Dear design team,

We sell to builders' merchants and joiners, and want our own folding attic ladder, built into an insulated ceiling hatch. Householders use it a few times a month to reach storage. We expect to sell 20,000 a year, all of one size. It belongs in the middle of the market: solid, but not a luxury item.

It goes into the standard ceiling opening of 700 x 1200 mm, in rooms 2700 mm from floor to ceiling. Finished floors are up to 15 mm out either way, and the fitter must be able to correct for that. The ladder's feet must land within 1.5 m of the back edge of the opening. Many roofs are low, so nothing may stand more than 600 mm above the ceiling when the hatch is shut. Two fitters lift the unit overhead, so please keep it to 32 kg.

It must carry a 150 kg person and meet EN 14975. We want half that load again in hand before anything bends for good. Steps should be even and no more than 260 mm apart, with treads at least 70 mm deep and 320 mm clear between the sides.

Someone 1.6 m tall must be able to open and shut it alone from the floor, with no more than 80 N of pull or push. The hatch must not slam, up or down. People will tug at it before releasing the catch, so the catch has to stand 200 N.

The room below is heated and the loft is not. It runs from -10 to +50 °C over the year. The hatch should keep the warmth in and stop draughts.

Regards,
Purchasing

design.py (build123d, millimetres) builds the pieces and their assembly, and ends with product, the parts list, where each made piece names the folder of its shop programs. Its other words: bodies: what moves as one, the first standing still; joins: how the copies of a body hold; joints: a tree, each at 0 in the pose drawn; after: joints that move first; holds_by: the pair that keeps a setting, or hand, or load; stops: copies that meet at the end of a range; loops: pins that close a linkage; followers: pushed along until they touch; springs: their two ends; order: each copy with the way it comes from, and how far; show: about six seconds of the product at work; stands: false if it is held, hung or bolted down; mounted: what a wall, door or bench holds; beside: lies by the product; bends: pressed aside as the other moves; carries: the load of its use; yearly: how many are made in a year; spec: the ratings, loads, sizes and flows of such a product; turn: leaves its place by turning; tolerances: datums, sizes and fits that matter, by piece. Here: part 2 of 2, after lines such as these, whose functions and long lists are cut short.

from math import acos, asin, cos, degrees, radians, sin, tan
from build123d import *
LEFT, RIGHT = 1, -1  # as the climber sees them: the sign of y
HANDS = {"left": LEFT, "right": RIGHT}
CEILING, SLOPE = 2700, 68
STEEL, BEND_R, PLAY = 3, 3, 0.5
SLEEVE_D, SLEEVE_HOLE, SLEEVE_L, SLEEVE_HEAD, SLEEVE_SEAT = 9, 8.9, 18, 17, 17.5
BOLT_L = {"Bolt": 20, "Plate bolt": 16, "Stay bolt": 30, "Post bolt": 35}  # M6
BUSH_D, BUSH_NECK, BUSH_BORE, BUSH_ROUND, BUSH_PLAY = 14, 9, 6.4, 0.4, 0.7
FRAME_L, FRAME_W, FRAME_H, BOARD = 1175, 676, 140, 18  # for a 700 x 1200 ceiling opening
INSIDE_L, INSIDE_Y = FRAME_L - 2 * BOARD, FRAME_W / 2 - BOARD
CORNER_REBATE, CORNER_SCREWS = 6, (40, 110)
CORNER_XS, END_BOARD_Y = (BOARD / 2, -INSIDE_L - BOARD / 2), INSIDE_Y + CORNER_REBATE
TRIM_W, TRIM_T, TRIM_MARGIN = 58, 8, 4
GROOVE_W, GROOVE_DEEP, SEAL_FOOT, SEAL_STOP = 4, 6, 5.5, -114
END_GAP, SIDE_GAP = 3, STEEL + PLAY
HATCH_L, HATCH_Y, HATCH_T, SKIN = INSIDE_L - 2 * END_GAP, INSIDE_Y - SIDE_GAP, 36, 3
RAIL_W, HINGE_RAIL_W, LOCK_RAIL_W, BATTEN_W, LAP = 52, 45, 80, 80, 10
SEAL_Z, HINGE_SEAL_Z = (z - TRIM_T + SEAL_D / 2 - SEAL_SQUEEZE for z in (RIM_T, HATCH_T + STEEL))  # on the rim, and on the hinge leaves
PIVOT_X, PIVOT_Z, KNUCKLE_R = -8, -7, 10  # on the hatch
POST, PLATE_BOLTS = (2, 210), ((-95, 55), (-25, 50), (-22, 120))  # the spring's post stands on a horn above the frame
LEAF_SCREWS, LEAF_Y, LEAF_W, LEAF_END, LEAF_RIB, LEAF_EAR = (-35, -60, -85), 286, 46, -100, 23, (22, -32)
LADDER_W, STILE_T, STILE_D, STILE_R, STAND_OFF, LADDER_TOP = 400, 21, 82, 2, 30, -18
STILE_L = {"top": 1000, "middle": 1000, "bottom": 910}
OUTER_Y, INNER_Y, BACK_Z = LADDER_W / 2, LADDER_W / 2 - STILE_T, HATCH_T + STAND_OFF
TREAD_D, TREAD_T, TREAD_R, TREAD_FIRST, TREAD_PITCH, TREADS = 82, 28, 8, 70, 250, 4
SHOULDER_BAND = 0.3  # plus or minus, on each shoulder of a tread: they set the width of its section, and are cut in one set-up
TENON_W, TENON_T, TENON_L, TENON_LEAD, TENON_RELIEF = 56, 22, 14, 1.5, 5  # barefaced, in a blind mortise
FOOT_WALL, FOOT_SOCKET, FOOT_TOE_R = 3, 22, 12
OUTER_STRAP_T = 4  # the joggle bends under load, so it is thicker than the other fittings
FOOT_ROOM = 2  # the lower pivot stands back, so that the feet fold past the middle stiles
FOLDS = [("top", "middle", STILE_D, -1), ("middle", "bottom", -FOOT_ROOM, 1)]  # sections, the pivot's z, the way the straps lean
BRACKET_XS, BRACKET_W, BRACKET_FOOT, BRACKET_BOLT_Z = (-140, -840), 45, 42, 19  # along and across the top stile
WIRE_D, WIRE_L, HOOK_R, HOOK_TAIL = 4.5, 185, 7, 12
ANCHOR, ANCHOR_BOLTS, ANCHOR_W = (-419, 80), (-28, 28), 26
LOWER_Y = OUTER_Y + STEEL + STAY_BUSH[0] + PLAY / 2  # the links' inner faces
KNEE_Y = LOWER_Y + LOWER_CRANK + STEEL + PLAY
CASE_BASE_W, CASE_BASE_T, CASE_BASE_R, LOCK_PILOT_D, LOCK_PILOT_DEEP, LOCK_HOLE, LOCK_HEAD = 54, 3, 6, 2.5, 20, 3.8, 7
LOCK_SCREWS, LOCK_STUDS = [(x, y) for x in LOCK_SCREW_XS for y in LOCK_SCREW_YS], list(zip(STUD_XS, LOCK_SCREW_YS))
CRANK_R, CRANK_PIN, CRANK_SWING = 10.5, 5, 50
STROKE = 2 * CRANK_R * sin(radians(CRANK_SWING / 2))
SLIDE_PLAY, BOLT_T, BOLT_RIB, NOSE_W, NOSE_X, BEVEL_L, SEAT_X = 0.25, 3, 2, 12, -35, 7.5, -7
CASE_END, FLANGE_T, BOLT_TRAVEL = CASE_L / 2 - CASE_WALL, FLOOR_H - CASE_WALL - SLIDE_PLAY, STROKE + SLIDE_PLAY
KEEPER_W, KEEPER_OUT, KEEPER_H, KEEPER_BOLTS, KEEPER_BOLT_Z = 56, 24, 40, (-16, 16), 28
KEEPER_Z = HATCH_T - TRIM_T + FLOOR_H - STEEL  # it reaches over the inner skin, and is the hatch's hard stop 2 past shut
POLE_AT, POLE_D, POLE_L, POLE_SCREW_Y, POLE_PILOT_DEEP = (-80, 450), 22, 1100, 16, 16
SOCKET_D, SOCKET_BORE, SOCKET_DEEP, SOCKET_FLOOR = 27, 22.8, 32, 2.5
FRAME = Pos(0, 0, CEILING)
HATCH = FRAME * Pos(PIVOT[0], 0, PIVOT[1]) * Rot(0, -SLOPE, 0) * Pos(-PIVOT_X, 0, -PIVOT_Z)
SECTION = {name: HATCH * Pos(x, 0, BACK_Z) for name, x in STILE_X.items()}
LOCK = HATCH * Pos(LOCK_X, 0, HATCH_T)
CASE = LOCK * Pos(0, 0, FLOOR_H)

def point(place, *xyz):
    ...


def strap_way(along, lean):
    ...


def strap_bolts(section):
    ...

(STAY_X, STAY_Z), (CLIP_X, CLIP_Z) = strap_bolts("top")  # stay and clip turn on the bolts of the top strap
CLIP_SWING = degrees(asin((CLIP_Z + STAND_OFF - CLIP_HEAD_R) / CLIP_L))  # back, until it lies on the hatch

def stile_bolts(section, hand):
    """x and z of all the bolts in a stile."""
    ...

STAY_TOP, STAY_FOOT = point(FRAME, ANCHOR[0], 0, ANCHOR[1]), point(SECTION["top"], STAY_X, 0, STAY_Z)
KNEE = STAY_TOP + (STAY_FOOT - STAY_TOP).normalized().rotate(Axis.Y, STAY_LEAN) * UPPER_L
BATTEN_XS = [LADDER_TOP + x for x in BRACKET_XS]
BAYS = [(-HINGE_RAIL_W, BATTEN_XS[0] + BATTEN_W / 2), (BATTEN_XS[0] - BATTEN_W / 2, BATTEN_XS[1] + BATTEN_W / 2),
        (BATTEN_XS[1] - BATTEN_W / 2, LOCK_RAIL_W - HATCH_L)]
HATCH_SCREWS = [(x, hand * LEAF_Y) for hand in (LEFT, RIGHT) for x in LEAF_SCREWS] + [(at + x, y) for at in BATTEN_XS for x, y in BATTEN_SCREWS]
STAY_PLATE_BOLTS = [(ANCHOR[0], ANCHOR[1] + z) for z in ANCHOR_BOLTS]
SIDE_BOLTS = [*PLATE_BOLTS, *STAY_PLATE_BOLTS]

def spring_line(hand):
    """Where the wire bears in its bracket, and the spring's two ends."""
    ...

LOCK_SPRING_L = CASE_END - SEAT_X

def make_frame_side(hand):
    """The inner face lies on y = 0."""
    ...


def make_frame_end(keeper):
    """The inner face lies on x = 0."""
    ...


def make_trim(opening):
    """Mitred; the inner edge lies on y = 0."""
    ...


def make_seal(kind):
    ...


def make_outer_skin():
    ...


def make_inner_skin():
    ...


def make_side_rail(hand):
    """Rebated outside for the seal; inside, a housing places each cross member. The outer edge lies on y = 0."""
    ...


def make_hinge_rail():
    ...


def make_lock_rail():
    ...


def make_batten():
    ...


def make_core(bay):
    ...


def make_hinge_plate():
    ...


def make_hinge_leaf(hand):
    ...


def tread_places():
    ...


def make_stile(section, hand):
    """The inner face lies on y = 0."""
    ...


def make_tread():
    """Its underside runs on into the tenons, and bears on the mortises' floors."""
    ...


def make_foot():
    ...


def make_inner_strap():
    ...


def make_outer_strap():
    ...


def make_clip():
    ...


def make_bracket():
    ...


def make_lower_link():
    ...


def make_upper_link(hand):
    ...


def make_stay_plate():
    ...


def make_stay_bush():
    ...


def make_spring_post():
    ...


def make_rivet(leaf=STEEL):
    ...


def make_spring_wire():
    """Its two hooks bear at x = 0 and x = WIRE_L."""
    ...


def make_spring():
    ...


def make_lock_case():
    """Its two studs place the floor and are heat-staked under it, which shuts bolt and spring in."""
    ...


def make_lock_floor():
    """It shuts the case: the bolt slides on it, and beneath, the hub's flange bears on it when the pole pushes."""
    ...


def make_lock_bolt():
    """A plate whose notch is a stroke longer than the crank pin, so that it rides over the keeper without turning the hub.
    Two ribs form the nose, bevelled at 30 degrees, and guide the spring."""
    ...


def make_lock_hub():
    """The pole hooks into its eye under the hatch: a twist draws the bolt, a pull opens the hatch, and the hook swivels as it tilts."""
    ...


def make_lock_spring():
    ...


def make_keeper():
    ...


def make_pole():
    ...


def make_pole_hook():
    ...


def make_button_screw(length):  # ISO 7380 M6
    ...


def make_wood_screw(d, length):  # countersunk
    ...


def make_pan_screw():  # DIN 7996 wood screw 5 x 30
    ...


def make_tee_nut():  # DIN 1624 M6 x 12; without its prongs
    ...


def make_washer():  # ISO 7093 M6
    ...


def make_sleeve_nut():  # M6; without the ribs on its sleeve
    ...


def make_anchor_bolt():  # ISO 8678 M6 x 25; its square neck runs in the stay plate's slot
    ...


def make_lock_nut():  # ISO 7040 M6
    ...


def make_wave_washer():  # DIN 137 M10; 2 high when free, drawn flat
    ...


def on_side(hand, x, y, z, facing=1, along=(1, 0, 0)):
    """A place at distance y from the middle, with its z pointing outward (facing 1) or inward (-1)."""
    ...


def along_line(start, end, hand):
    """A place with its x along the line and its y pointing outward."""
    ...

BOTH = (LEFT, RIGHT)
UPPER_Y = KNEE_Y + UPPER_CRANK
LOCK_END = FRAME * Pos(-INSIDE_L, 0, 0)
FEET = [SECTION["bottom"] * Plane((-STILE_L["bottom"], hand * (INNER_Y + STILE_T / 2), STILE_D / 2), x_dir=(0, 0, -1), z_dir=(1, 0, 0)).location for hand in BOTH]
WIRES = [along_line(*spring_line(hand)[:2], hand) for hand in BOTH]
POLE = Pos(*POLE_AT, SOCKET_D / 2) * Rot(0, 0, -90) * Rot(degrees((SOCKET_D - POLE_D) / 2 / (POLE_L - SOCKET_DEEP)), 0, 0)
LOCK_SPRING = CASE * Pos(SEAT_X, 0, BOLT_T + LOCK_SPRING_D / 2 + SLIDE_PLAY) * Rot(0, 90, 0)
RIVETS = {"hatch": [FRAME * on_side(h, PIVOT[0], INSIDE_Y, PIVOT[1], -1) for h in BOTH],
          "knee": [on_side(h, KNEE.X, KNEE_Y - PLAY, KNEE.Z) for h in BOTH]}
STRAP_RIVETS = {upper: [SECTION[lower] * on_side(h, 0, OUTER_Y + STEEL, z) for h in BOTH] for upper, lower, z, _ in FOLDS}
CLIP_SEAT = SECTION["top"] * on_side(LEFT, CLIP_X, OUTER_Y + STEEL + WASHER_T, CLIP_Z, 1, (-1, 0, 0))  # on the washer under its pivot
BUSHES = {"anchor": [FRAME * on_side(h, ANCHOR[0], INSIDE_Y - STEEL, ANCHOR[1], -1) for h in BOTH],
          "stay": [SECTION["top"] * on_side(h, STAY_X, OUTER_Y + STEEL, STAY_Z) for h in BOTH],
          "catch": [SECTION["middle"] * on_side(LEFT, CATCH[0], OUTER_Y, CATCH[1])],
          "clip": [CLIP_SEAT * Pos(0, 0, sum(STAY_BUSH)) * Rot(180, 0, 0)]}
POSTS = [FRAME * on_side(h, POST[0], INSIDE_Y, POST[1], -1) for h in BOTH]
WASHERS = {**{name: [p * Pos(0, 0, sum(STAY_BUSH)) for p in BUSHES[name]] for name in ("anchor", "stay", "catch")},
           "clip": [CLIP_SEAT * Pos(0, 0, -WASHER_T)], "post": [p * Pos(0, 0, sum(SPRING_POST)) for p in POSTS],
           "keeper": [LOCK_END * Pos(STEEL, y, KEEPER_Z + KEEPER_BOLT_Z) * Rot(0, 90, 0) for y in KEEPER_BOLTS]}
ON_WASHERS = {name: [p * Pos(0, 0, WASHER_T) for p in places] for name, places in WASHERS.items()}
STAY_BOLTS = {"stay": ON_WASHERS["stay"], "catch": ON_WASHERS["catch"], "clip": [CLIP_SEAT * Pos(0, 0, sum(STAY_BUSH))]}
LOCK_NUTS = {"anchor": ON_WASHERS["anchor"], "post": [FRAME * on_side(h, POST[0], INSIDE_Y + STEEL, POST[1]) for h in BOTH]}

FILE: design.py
TEE_NUTS = {"frame": [FRAME * on_side(h, x, FRAME_W / 2, z) for h in BOTH for x, z in SIDE_BOLTS],
            "keeper": [LOCK_END * Pos(-BOARD, y, KEEPER_Z + KEEPER_BOLT_Z) * Rot(0, -90, 0) for y in KEEPER_BOLTS]}
SLEEVES = {(name, h): [place * on_side(h, x, OUTER_Y - SLEEVE_L, z, -1) for x, z in stile_bolts(name, h)] for name, place in SECTION.items() for h in BOTH}

BOLTS = {"stay plate": [FRAME * on_side(h, x, INSIDE_Y - STEEL, z, -1) for h in BOTH for x, z in STAY_PLATE_BOLTS], "keeper": ON_WASHERS["keeper"],
         "bracket": [SECTION["top"] * on_side(h, x, OUTER_Y + STEEL, BRACKET_BOLT_Z) for h in BOTH for x in BRACKET_XS],
         "top": [SECTION["top"] * on_side(RIGHT, CLIP_X, OUTER_Y + STEEL, CLIP_Z)],
         **{name: [SECTION[name] * on_side(h, x, OUTER_Y + (OUTER_STRAP_T if x > -STILE_L[name] / 2 else STEEL), z) for h in BOTH for x, z in strap_bolts(name)] for name in ("middle", "bottom")}}


def every(places):
    return [place for group in places.values() for place in group]


if __name__ == "__main__":
    long_trim, short_trim, side_seal, hinge_seal = make_trim(INSIDE_L), make_trim(2 * INSIDE_Y), make_seal("side"), make_seal("hinge")
    batten, hinge_plate, tread, foot, bracket = make_batten(), make_hinge_plate(), make_tread(), make_foot(), make_bracket()
    inner_strap, outer_strap, lower_link, stay_plate, rivet = make_inner_strap(), make_outer_strap(), make_lower_link(), make_stay_plate(), make_rivet()
    strap_rivet = make_rivet(OUTER_STRAP_T)
    stay_bush, spring_post, spring_wire, spring = make_stay_bush(), make_spring_post(), make_spring_wire(), make_spring()
    bolt, plate_bolt, stay_bolt, post_bolt = map(make_button_screw, BOLT_L.values())
    tee_nut, sleeve_nut, lock_nut, washer, anchor_bolt = make_tee_nut(), make_sleeve_nut(), make_lock_nut(), make_washer(), make_anchor_bolt()
    frame_screw, foot_screw, lock_screw, pan_screw = make_wood_screw(4, 40), make_wood_screw(4, 30), make_wood_screw(3.5, 30), make_pan_screw()
    middle = FRAME * Pos(-INSIDE_L / 2, 0, 0)
    assembly = Compound(children=[
        FRAME * Pos(0, INSIDE_Y, 0) * make_frame_side(LEFT),  # Frame side left-1
        FRAME * Pos(0, -INSIDE_Y, 0) * make_frame_side(RIGHT),  # Frame side right-1
        FRAME * make_frame_end(keeper=False),  # Frame hinge end-1
        LOCK_END * Rot(0, 0, 180) * make_frame_end(keeper=True),  # Frame lock end-1
        *[middle * Rot(0, 0, a) * Pos(0, INSIDE_Y + TRIM_MARGIN, 0) * long_trim for a in (0, 180)],  # Long trim
        *[middle * Rot(0, 0, a) * Pos(0, INSIDE_L / 2 + TRIM_MARGIN, 0) * short_trim for a in (-90, 90)],  # Short trim
        *[FRAME * Pos((SEAL_STOP - INSIDE_L) / 2, 0, SEAL_Z) * Rot(a, 0, 0) * Pos(0, -INSIDE_Y, 0) * side_seal for a in (180, 0)],  # Side seal
        *[FRAME * Pos((LEAF_END - END_GAP) / 2, 0, HINGE_SEAL_Z) * Rot(a, 0, 0) * Pos(0, -INSIDE_Y, 0) * hinge_seal for a in (180, 0)],  # Hinge seal
        FRAME * Pos(0, 0, SEAL_Z) * Rot(0, 0, 90) * make_seal("heel"),  # Heel seal-1
        LOCK_END * Pos(0, 0, SEAL_Z) * Rot(0, 0, -90) * make_seal("end"),  # End seal-1
        LOCK_END * Pos(0, 0, KEEPER_Z) * make_keeper(),  # Keeper-1
        *[FRAME * Pos(0, h * (INSIDE_Y + STEEL / 2) + STEEL / 2, 0) * Rot(90, 0, 0) * hinge_plate for h in BOTH],  # Hinge plate
        *[FRAME * on_side(h, ANCHOR[0], INSIDE_Y, ANCHOR[1], -1, (0, 0, -1)) * stay_plate for h in BOTH],  # Stay plate
        HATCH * make_outer_skin(),  # Outer skin-1
        HATCH * Pos(0, 0, HATCH_T - SKIN) * make_inner_skin(),  # Inner skin-1
        HATCH * Pos(0, HATCH_Y, SKIN) * make_side_rail(LEFT),  # Side rail left-1
        HATCH * Pos(0, -HATCH_Y, SKIN) * make_side_rail(RIGHT),  # Side rail right-1
        HATCH * Pos(0, 0, SKIN) * Rot(0, 0, 180) * make_hinge_rail(),  # Hinge rail-1
        HATCH * Pos(-HATCH_L, 0, SKIN) * make_lock_rail(),  # Lock rail-1
        *[HATCH * Pos(x - BATTEN_W / 2, 0, SKIN) * batten for x in BATTEN_XS],  # Batten
        HATCH * Pos(BAYS[0][0], 0, SKIN) * make_core(BAYS[0]),  # Upper core-1
        HATCH * Pos(BAYS[1][0], 0, SKIN) * make_core(BAYS[1]),  # Main core-1
        HATCH * Pos(BAYS[2][0], 0, SKIN) * make_core(BAYS[2]),  # Lower core-1
        HATCH * Plane((0, HATCH_Y + STEEL, HATCH_T + STEEL), x_dir=(0, -1, 0), z_dir=(0, 0, -1)).location * make_hinge_leaf(LEFT),  # Hinge leaf left-1
        HATCH * Plane((0, -HATCH_Y - STEEL, HATCH_T + STEEL), x_dir=(0, 1, 0), z_dir=(0, 0, -1)).location * make_hinge_leaf(RIGHT),  # Hinge leaf right-1
        LOCK * make_lock_floor(),  # Lock floor-1
        CASE * make_lock_case(),  # Lock case-1
        CASE * make_lock_bolt(),  # Lock bolt-1
        LOCK * Rot(0, 0, CRANK_SWING / 2) * make_lock_hub(),  # Lock hub-1
        LOCK_SPRING * make_lock_spring(),  # Lock spring-1
        *[HATCH * Pos(x, h * OUTER_Y, HATCH_T) * Rot(0, 0, h * 90) * bracket for x in BATTEN_XS for h in BOTH],  # Bracket
        SECTION["top"] * Pos(0, INNER_Y, 0) * make_stile("top", LEFT),  # Top stile left-1
        SECTION["top"] * Pos(0, -INNER_Y, 0) * make_stile("top", RIGHT),  # Top stile right-1
        SECTION["middle"] * Pos(0, INNER_Y, 0) * make_stile("middle", LEFT),  # Middle stile left-1
        SECTION["middle"] * Pos(0, -INNER_Y, 0) * make_stile("middle", RIGHT),  # Middle stile right-1
        SECTION["bottom"] * Pos(0, INNER_Y, 0) * make_stile("bottom", LEFT),  # Bottom stile left-1
        SECTION["bottom"] * Pos(0, -INNER_Y, 0) * make_stile("bottom", RIGHT),  # Bottom stile right-1
        *[section * place * tread for section in SECTION.values() for place in tread_places()],  # Tread
        *[place * foot for place in FEET],  # Foot
        *[SECTION[lower] * on_side(h, 0, OUTER_Y, z, 1, strap_way(1, lean)) * inner_strap for _, lower, z, lean in FOLDS for h in BOTH],  # Inner strap
        *[SECTION[lower] * on_side(h, 0, OUTER_Y, z, 1, strap_way(-1, lean)) * outer_strap for _, lower, z, lean in FOLDS for h in BOTH],  # Outer strap

        CLIP_SEAT * Pos(0, 0, BUSH_PLAY) * make_clip(),  # Clip-1
        on_side(LEFT, KNEE.X, KNEE_Y, KNEE.Z, 1, STAY_TOP - KNEE) * make_upper_link(LEFT),  # Upper link left-1
        on_side(RIGHT, KNEE.X, KNEE_Y, KNEE.Z, 1, STAY_TOP - KNEE) * make_upper_link(RIGHT),  # Upper link right-1
        *[on_side(h, STAY_FOOT.X, LOWER_Y, STAY_FOOT.Z, 1, KNEE - STAY_FOOT) * lower_link for h in BOTH],  # Lower link
        *[place * spring_wire for place in WIRES],  # Spring wire
        *[along_line(*spring_line(h)[1:], h) * Rot(0, 90, 0) * spring for h in BOTH],  # Spring
        *[place * rivet for place in every(RIVETS)],  # Rivet
        *[place * strap_rivet for place in every(STRAP_RIVETS)],  # Strap rivet
        *[place * stay_bush for place in every(BUSHES)],  # Stay bush
        *[place * spring_post for place in POSTS],  # Spring post
        POLE * make_pole(),  # Pole-1
        POLE * make_pole_hook(),  # Pole hook-1
        CLIP_SEAT * make_wave_washer(),  # Wave washer-1
        *[place * washer for place in every(WASHERS)],  # Washer
        *[place * stay_bolt for place in every(STAY_BOLTS)],  # Stay bolt

        *[FRAME * on_side(h, ANCHOR[0], INSIDE_Y, ANCHOR[1]) * anchor_bolt for h in BOTH],  # Anchor bolt
        *[place * post_bolt for place in ON_WASHERS["post"]],  # Post bolt
        *[place * lock_nut for place in every(LOCK_NUTS)],  # Lock nut
        *[FRAME * on_side(h, x, INSIDE_Y, z, -1) * plate_bolt for h in BOTH for x, z in PLATE_BOLTS],  # Plate bolt
        *[place * bolt for place in every(BOLTS)],  # Bolt
        *[place * tee_nut for place in every(TEE_NUTS)],  # Tee nut
        *[place * sleeve_nut for place in every(SLEEVES)],  # Sleeve nut
        *[FRAME * on_side(h, x, FRAME_W / 2, z) * frame_screw for h in BOTH for x in CORNER_XS for z in CORNER_SCREWS],  # Frame screw
        *[place * Pos(0, 0, -FOOT_WALL) * Rot(180, 0, 0) * foot_screw for place in FEET],  # Foot screw
        *[HATCH * Pos(x, y, HATCH_T + STEEL) * pan_screw for x, y in HATCH_SCREWS],  # Hatch screw
        *[CASE * Pos(x, y, CASE_BASE_T) * lock_screw for x, y in LOCK_SCREWS],  # Lock screw
        POLE * Pos(0, POLE_SCREW_Y, SOCKET_D / 2) * make_wood_screw(3.5, 16),  # Pole screw-1
    ])


# ---------------------------------------------------------------- product

def copies(piece, *numbers):
    return [f"{piece}-{n}" for n in numbers]


def numbered(piece, places, *groups):
    """The names of the fasteners in these groups."""
    keys = [key for key, group in places.items() for _ in group]
    return [f"{piece}-{n}" for n, key in enumerate(keys, 1) if key in groups]


def made(material, finish, *names, **more):
    return {name: {"folder": name.lower().replace(" ", "_"), "material": material, "finish": finish, **more} for name in names}


def pair(name):
    return [f"{name} {hand}" for hand in HANDS]


def put(names, way, travel):
    return {"put": [names] if isinstance(names, str) else names, "from": Vector(way), "travel": travel}


def halves(names):
    return names[:len(names) // 2], names[len(names) // 2:]


def by_side(names, facing, travel):
    """Two steps: the first half of the copies go on at the left, the rest at the right."""
    return [put(half, (0, hand * facing, 0), travel) for hand, half in zip(BOTH, halves(names))]


def stiles(section):
    return [f"{name}-1" for name in pair(f"{section.capitalize()} stile")]


def treads(section):
    first = list(SECTION).index(section) * TREADS + 1
    return copies("Tread", *range(first, first + TREADS))


def sleeves(section, *hands):
    return numbered("Sleeve nut", SLEEVES, *[(section, hand) for hand in hands])


def stud(name):
    """Bush, washer and bolt of a pivot on the ladder."""
    return numbered("Stay bush", BUSHES, name) + numbered("Washer", WASHERS, name) + numbered("Stay bolt", STAY_BOLTS, name)


def section_copies(section):
    return stiles(section) + treads(section) + sleeves(section, *BOTH) + numbered("Bolt", BOLTS, section)


def section_groups(section):
    """Each stile takes its sleeve nuts lying flat; then the treads are pressed between the two."""
    return [*[{"group": f"{section} stile {name}", "steps": [{"put": [stiles(section)[n - 1]]}, put(sleeves(section, hand), (0, -hand, 0), 25)]} for n, name, hand in SIDE_ROWS],
            {"group": section, "steps": [{"put": [f"@{section} stile left"]}, put(treads(section), (0, RIGHT, 0), 20), put(f"@{section} stile right", (0, RIGHT, 0), 20)]}]


def riveted(name, stack, way, *more):
    return {"group": name, "steps": [{"put": stack[:1]}, *[put(piece, way, 20) for piece in stack[1:]], *more]}


FRONT, DOWN = point(HATCH, 0, 0, 1) - HATCH.position, point(HATCH, -1, 0, 0) - HATCH.position  # square to the hatch, and down its length
SIDES, ENDS = [f"{name}-1" for name in pair("Frame side")], ["Frame hinge end-1", "Frame lock end-1"]
RAILS, CROSS = [f"{name}-1" for name in pair("Side rail")], ["Hinge rail-1", "Batten-1", "Batten-2", "Lock rail-1"]
LEAVES, UPPER_LINKS = [f"{name}-1" for name in pair("Hinge leaf")], [f"{name}-1" for name in pair("Upper link")]
CORES, SKINS = ["Upper core-1", "Main core-1", "Lower core-1"], ["Outer skin-1", "Inner skin-1"]
LOCK_SCREW_COPIES, HATCH_SCREW_COPIES = copies("Lock screw", 1, 2, 3, 4), copies("Hatch screw", *range(1, len(HATCH_SCREWS) + 1))
CATCH_STUD, CLIP_STUD, POLE_COPIES = stud("catch"), stud("clip"), ["Pole-1", "Pole hook-1", "Pole screw-1"]
YELLOW_ZINC, TIMBER = "#8f7f4a metal", "spruce"
SIDE_ROWS = [(n, name, hand) for n, (name, hand) in enumerate(HANDS.items(), 1)]

product = {
    "name": "Folding loft ladder with insulated hatch",
    "yearly": 20000,
    "pieces": {
        **made("spruce", TIMBER, *pair("Frame side"), "Frame hinge end", "Frame lock end", "Long trim", "Short trim", *pair("Side rail"),
               "Hinge rail", "Lock rail", "Batten", *pair("Top stile"), *pair("Middle stile"), *pair("Bottom stile")),
        **made("pine", TIMBER, "Tread", "Pole"),
        **made("MDF", "white paint", "Outer skin", "Inner skin"),
        **made("foam", "white foam", "Upper core", "Main core", "Lower core"),  # rigid polystyrene foam
        **made("rubber EPDM", "dark grey rubber", "Side seal", "End seal", "Heel seal", "Hinge seal"),  # a sponge grade
        **made("structural steel S355", YELLOW_ZINC, "Hinge plate", *pair("Hinge leaf"), "Bracket", "Inner strap", "Outer strap",
               *pair("Upper link"), "Lower link", "Stay plate", "Keeper", "Clip"),  # S355MC, which bends at one thickness
        **made("cold-heading steel C10C", "zinc steel", "Stay bush", "Spring post"),
        **made("cold-heading steel C10C", "zinc steel", "Rivet", "Strap rivet", set=True),
        **made("spring steel", "zinc steel", "Spring", "Spring wire"),
        **made("stainless steel 304", "stainless steel", "Lock spring"),
        **made("PP", "black plastic", "Foot"),
        **made("PA6", "black plastic", "Lock case", set=True),
        **made("PA6", "black plastic", "Lock floor"),
        **made("PA6-GF30", "black plastic", "Lock hub", "Pole hook"),
        **made("acetal (POM)", "black plastic", "Lock bolt"),
        **{name: {"bought": f"ISO7380 M6x{length}", "finish": "zinc steel"} for name, length in BOLT_L.items()},
        "Washer": {"bought": "large washer ISO 7093 M6", "material": "steel", "finish": "zinc steel", "grams": 3},
        "Wave washer": {"bought": "DIN137 M10"}, "Lock nut": {"bought": "ISO7040 M6", "finish": "zinc steel"},
        "Anchor bolt": {"bought": "cup head square neck bolt ISO 8678 M6 x 25, 8.8", "material": "steel", "finish": "zinc steel", "grams": 8,
                        "threads": [{"male": True, "d": 6, "pitch": 1, "from": [0, 0, -5], "to": [0, 0, -25]}]},
        "Sleeve nut": {"bought": "ribbed sleeve nut M6, 9 x 18, head 17", "material": "steel", "finish": YELLOW_ZINC, "grams": 9,
                       "threads": [{"male": False, "d": 6, "pitch": 1, "from": [0, 0, 2.5], "to": [0, 0, -SLEEVE_L]}]},
        "Frame screw": {"bought": "WOOD 4x40"}, "Foot screw": {"bought": "WOOD 4x30"}, "Lock screw": {"bought": "WOOD 3.5x30"}, "Pole screw": {"bought": "WOOD 3.5x16"},
        "Hatch screw": {"bought": "pan-head wood screw DIN 7996 5 x 30", "material": "steel", "finish": YELLOW_ZINC, "grams": 4,
                        "threads": [{"male": True, "d": 5, "pitch": -2.2, "from": [0, 0, -3], "to": [0, 0, -30]}]},
        "Tee nut": {"bought": "pronged tee nut DIN 1624 M6 x 12", "material": "steel", "finish": YELLOW_ZINC, "grams": 4,
                    "threads": [{"male": False, "d": 6, "pitch": 1, "from": [0, 0, 1.2], "to": [0, 0, -12]}]},
    },
    "bodies": {
        "frame": SIDES + ENDS,
        "hatch": [*SKINS, *RAILS, *CROSS, *CORES, *LEAVES, "Lock floor-1", "Lock case-1", "Lock spring-1", *LOCK_SCREW_COPIES, *HATCH_SCREW_COPIES, *copies("Bracket", 1, 2, 3, 4),
                  *section_copies("top"), *numbered("Bolt", BOLTS, "bracket"), *copies("Inner strap", 1, 2), *numbered("Strap rivet", STRAP_RIVETS, "top"),
                  *stud("stay"), *CLIP_STUD, "Wave washer-1", *copies("Spring wire", 1, 2), *copies("Spring", 1, 2)],
        "middle section": [*section_copies("middle"), *copies("Outer strap", 1, 2), *copies("Inner strap", 3, 4), *numbered("Strap rivet", STRAP_RIVETS, "middle"), *CATCH_STUD],
        "bottom section": [*section_copies("bottom"), *copies("Outer strap", 3, 4), *copies("Foot", 1, 2), *copies("Foot screw", 1, 2)],
        **{f"upper link {name}": [UPPER_LINKS[n - 1]] for n, name, _ in SIDE_ROWS},
        **{f"lower link {name}": [f"Lower link-{n}", numbered("Rivet", RIVETS, "knee")[n - 1]] for n, name, _ in SIDE_ROWS},
        "clip": ["Clip-1"],
        "hub": ["Lock hub-1"],
        "bolt": ["Lock bolt-1"],
    },
    "joins": [
        *[[side, end, "glue"] for side in SIDES for end in ENDS],
        *[[f"{piece}-{n}", side, "glue"] for piece in ("Long trim", "Side seal", "Hinge seal") for n, side in enumerate(SIDES, 1)],
        *[[piece, end, "glue"] for pieces in (copies("Short trim", 1, 2), ("Heel seal-1", "End seal-1")) for piece, end in zip(pieces, ENDS)],
        *[[rail, member, "glue"] for rail in RAILS for member in CROSS],
        *[[skin, inside, "glue"] for skin in SKINS for inside in RAILS + CROSS + CORES],
        *[[tread, stile, "glue"] for section in SECTION for tread in treads(section) for stile in stiles(section)],
        *[[f"Rivet-{n}", leaf, "stake"] for n, leaf in enumerate([*copies("Hinge plate", 1, 2), *copies("Lower link", 1, 2)], 1)],
        *[[f"Strap rivet-{n}", f"Inner strap-{n}", "stake"] for n in (1, 2, 3, 4)],
        ["Lock case-1", "Lock floor-1", "stake"],
        # The nuts are driven in, and held by their prongs or ribs
        *[[nut, board, "press"] for group, boards in (("frame", SIDES), ("keeper", ENDS[1:] * 2))
          for board, nuts in zip(boards, halves(numbered("Tee nut", TEE_NUTS, group))) for nut in nuts],
        *[[nut, stile, "press"] for section in SECTION for stile, hand in zip(stiles(section), BOTH) for nut in sleeves(section, hand)],
        *[[f"Spring wire-{n}", f"Bracket-{n + 2}", "linked"] for n in (1, 2)],
    ],
    "joints": [
        # Shut, the lock holds the hatch on the seals. Open, it outweighs the springs and hangs on the stays.
        {"name": "hatch", "type": "hinge", "on": "frame", "moves": "hatch", "at": point(HATCH, PIVOT_X, 0, PIVOT_Z), "axis": [0, 1, 0], "range": [0, SLOPE],
         "after": {"clip": CLIP_SWING, "upper fold": 180, "lower fold": 180, "lock": CRANK_SWING}, "holds_by": ["Lock bolt-1", "Keeper-1"]},
        {"name": "clip", "type": "hinge", "on": "hatch", "moves": "clip", "at": point(CLIP_SEAT, 0, 0, STEEL / 2), "axis": [0, -1, 0], "range": [0, CLIP_SWING],
         "holds_by": ["Wave washer-1", "Clip-1"]},
        # The folds are turned by hand, and folded they lie on their stops. Unfolded, the clip holds the upper one, and the floor the lower.
        {"name": "upper fold", "type": "hinge", "on": "hatch", "moves": "middle section", "at": point(SECTION["middle"], 0, 0, STILE_D), "axis": [0, 1, 0],
         "range": [0, 180], "after": {"clip": CLIP_SWING, "lower fold": 150}, "holds_by": "hand"},
        {"name": "lower fold", "type": "hinge", "on": "middle section", "moves": "bottom section", "at": point(SECTION["bottom"], 0, 0, -FOOT_ROOM), "axis": [0, -1, 0],
         "range": [0, 180], "after": {"clip": CLIP_SWING, "upper fold": 60}, "holds_by": "hand"},
        *[{"name": f"stay {name}", "type": "hinge", "on": "frame", "moves": f"upper link {name}", "at": STAY_TOP + (0, hand * UPPER_Y, 0), "axis": [0, 1, 0]}
          for _, name, hand in SIDE_ROWS],
        *[{"name": f"knee {name}", "type": "hinge", "on": f"upper link {name}", "moves": f"lower link {name}", "at": KNEE + (0, hand * KNEE_Y, 0), "axis": [0, -1, 0]}
          for _, name, hand in SIDE_ROWS],
        {"name": "lock", "type": "hinge", "on": "hatch", "moves": "hub", "at": LOCK.position, "axis": -FRONT, "range": [0, CRANK_SWING]},
        {"name": "bolt", "type": "slide", "on": "hatch", "moves": "bolt", "at": point(CASE, 0, 0, BOLT_T), "axis": -DOWN, "range": [0, BOLT_TRAVEL]},
    ],
    "loops": [{"between": [f"lower link {name}", "hatch"], "at": STAY_FOOT + (0, hand * LOWER_Y, 0), "axis": [0, 1, 0]} for _, name, hand in SIDE_ROWS],
    "followers": [{"joint": "bolt", "between": ["Lock bolt-1", "Lock hub-1"], "toward": -1}],
    "stops": [
        {"joint": "hatch", "at": 0, "between": ["Lower link-1", UPPER_LINKS[0]]},
        {"joint": "hatch", "at": SLOPE, "between": ["Lock rail-1", "End seal-1"]},
        {"joint": "clip", "at": 0, "between": ["Clip-1", CATCH_STUD[0]]}, {"joint": "clip", "at": CLIP_SWING, "between": ["Clip-1", SKINS[1]]},
        *[{"joint": "upper fold", "at": at, "between": ["Top stile left-1", "Middle stile left-1"]} for at in (0, 180)],
        {"joint": "lower fold", "at": 0, "between": ["Middle stile left-1", "Bottom stile left-1"]},
        {"joint": "lower fold", "at": 180, "between": ["Middle stile left-1", "Foot-1"]},
        *[{"joint": "lock", "at": at, "between": ["Lock hub-1", "Lock floor-1"]} for at in (0, CRANK_SWING)],
        *[{"joint": "bolt", "at": at, "between": ["Lock bolt-1", "Lock case-1"]} for at in (0, BOLT_TRAVEL)],
    ],
    "bends": [*[[seal, rail] for seal, end in (("Heel seal-1", CROSS[0]), ("End seal-1", CROSS[-1])) for rail in (end, *RAILS)],
              *[[f"{seal}-{n}", piece] for seal, pieces in (("Side seal", RAILS), ("Hinge seal", LEAVES)) for n, piece in enumerate(pieces, 1)]],
    "springs": [
        *[{"copy": f"Spring-{n}", "from": ["hatch", spring_line(hand)[1]], "to": ["frame", spring_line(hand)[2]]} for n, _, hand in SIDE_ROWS],
        {"copy": "Lock spring-1", "from": ["bolt", LOCK_SPRING.position], "to": ["hatch", point(LOCK_SPRING, 0, 0, LOCK_SPRING_L)]},
    ],
    "order": [
        # frame
        {"put": SIDES[:1]}, put(ENDS, (0, -1, 0), 20), put(SIDES[1], (0, -1, 0), 20),
        *by_side(copies("Frame screw", *range(1, 9)), 1, 50), *by_side(numbered("Tee nut", TEE_NUTS, "frame"), 1, 20),
        put(numbered("Tee nut", TEE_NUTS, "keeper"), (-1, 0, 0), 20),
        put("Heel seal-1", (-1, 0, 0), 20), put("End seal-1", (1, 0, 0), 20), *[put(f"Side seal-{n}", (1, -hand, 0), 25) for n, _, hand in SIDE_ROWS],
        put("Keeper-1", (1, 0, 0), 20), put(numbered("Washer", WASHERS, "keeper"), (1, 0, 0), 20), put(numbered("Bolt", BOLTS, "keeper"), (1, 0, 0), 25),
        *by_side(copies("Anchor bolt", 1, 2), -1, 20), *by_side(copies("Stay plate", 1, 2), -1, 35), *by_side(numbered("Bolt", BOLTS, "stay plate"), -1, 50),
        # hatch hinges
        *[riveted(f"hatch hinge {name}", [f"Hinge plate-{n}", LEAVES[n - 1], f"Rivet-{n}"], (0, -hand, 0)) for n, name, hand in SIDE_ROWS],
        *by_side([f"@hatch hinge {name}" for name in HANDS], -1, 20), *by_side(copies("Plate bolt", *range(1, 2 * len(PLATE_BOLTS) + 1)), -1, 25),
        *by_side(copies("Hinge seal", 1, 2), -1, 20),
        *by_side(copies("Spring post", 1, 2), -1, 20), *by_side(numbered("Washer", WASHERS, "post"), -1, 20), *by_side(copies("Post bolt", 1, 2), -1, 45),
        *by_side(numbered("Lock nut", LOCK_NUTS, "post"), 1, 20),
        # hatch; the lock is filled and staked lying on its back
        {"group": "lock", "steps": [{"put": ["Lock case-1"]}, put("Lock spring-1", -FRONT, 20), put("Lock bolt-1", -FRONT, 20), put("Lock floor-1", -FRONT, 20)]},
        {"group": "panel", "steps": [
            {"put": SKINS[:1]}, put(RAILS, FRONT, 40), put(CROSS, FRONT, 40), put(CORES, FRONT, 40), put(SKINS[1], FRONT, 20),
            put("Lock hub-1", FRONT, 65), put("@lock", FRONT, 20),
            put(LOCK_SCREW_COPIES, FRONT, 35), put(copies("Bracket", 1, 2, 3, 4), FRONT, 20), put(HATCH_SCREW_COPIES[6:], FRONT, 35)]},
        put("@panel", DOWN, 160), put(HATCH_SCREW_COPIES[:6], FRONT, 35),
        # stays
        *[riveted(f"stay {name}", [f"Lower link-{n}", UPPER_LINKS[n - 1], f"Rivet-{n + 2}"], (0, hand, 0),
                  put(f"Stay bush-{n}", (0, hand, 0), 20), put(f"Stay bush-{n + 2}", (0, -hand, 0), 20)) for n, name, hand in SIDE_ROWS],
        *by_side([f"@stay {name}" for name in HANDS], -1, 30),
        *by_side(numbered("Washer", WASHERS, "anchor"), -1, 20), *by_side(numbered("Lock nut", LOCK_NUTS, "anchor"), -1, 20),
        # ladder
        *[group for section in SECTION for group in section_groups(section)],
        *[riveted(f"section hinge {n}", [f"Inner strap-{n}", f"Outer strap-{n}", f"Strap rivet-{n}"], (0, hand, 0)) for n, hand in enumerate(2 * BOTH, 1)],
        {"group": "ladder", "steps": [
            {"put": ["@top"]}, put("@middle", DOWN, 20), put("@bottom", DOWN, 20),
            *by_side([f"@section hinge {n}" for n in (1, 3, 2, 4)], 1, 20),
            put(numbered("Bolt", BOLTS, "top"), (0, RIGHT, 0), 25), *[step for section in ("middle", "bottom") for step in by_side(numbered("Bolt", BOLTS, section), 1, 25)],
            put(copies("Foot", 1, 2), DOWN, 30), put(copies("Foot screw", 1, 2), DOWN, 70)]},
        {"put": ["@ladder"], "path": [FRONT * 80, DOWN * 1200]}, *by_side(numbered("Bolt", BOLTS, "bracket"), 1, 25),
        *by_side(numbered("Washer", WASHERS, "stay"), 1, 20), *by_side(numbered("Stay bolt", STAY_BOLTS, "stay"), 1, 40),
        # clip, springs, trim and pole
        *[put(piece, (0, LEFT, 0), 35) for piece in (CATCH_STUD[0], CLIP_STUD[1], "Wave washer-1", "Clip-1", CLIP_STUD[0], CLIP_STUD[2], *CATCH_STUD[1:])],

        *[{**put(f"Spring wire-{n}", (0, hand, 0), WIRE_L + 40),
           "turn": {"at": point(WIRES[n - 1], HOOK_R - WIRE_D / 2, 0, 0), "axis": -hand * FRONT, "angle": 95}} for n, _, hand in SIDE_ROWS],
        put(copies("Spring", 1, 2), FRONT, 60),  # hooked on with a puller while the hatch is shut
        # The trims go on once the frame is in the ceiling.
        *by_side(copies("Long trim", 1, 2), 1, 70), put("Short trim-1", (1, 0, 0), 70), put("Short trim-2", (-1, 0, 0), 70),
        {"group": "pole", "steps": [{"put": POLE_COPIES[:1]}, put(POLE_COPIES[1], point(POLE, 0, 1, 0) - POLE.position, 40), put(POLE_COPIES[2], point(POLE, 0, 0, 1) - POLE.position, 20)]},
        put("@pole", (0, 1, 0), 100),
    ],
    "show": [
        {"move": {"clip": CLIP_SWING}, "seconds": 0.3},
        {"move": {"upper fold": 60}, "seconds": 0.8}, {"move": {"lower fold": 180}, "seconds": 1.1}, {"move": {"upper fold": 180}, "seconds": 1.1},
        {"move": {"lock": CRANK_SWING}, "seconds": 0.3}, {"move": {"hatch": SLOPE}, "seconds": 2}, {"move": {"lock": 0}, "seconds": 0.5},
    ],
    "spec": {"loads": [{"on": "Tread-2", "newtons": 1500, "way": [0, 0, -1]}, {"on": "Tread-9", "newtons": 1500, "way": [0, 0, -1]}],
             "work": [{"drive": "lock", "by": "hand", "out": "bolt", "travel": round(STROKE, 1)}]},
    "tolerances": {"Tread": {"datums": [[0, 0, -TREAD_T / 2]], "features": [{"at": [0, hand * INNER_Y, TENON_T / 2], "place": SHOULDER_BAND} for hand in BOTH]}},
    "carries": [{"on": ["Tread-7"], "newtons": 1500}],
    "stands": False,  # it hangs in the ceiling, but under a climber its feet also stand on the floor
    "mounted": SIDES + ENDS,
    "beside": POLE_COPIES,
}
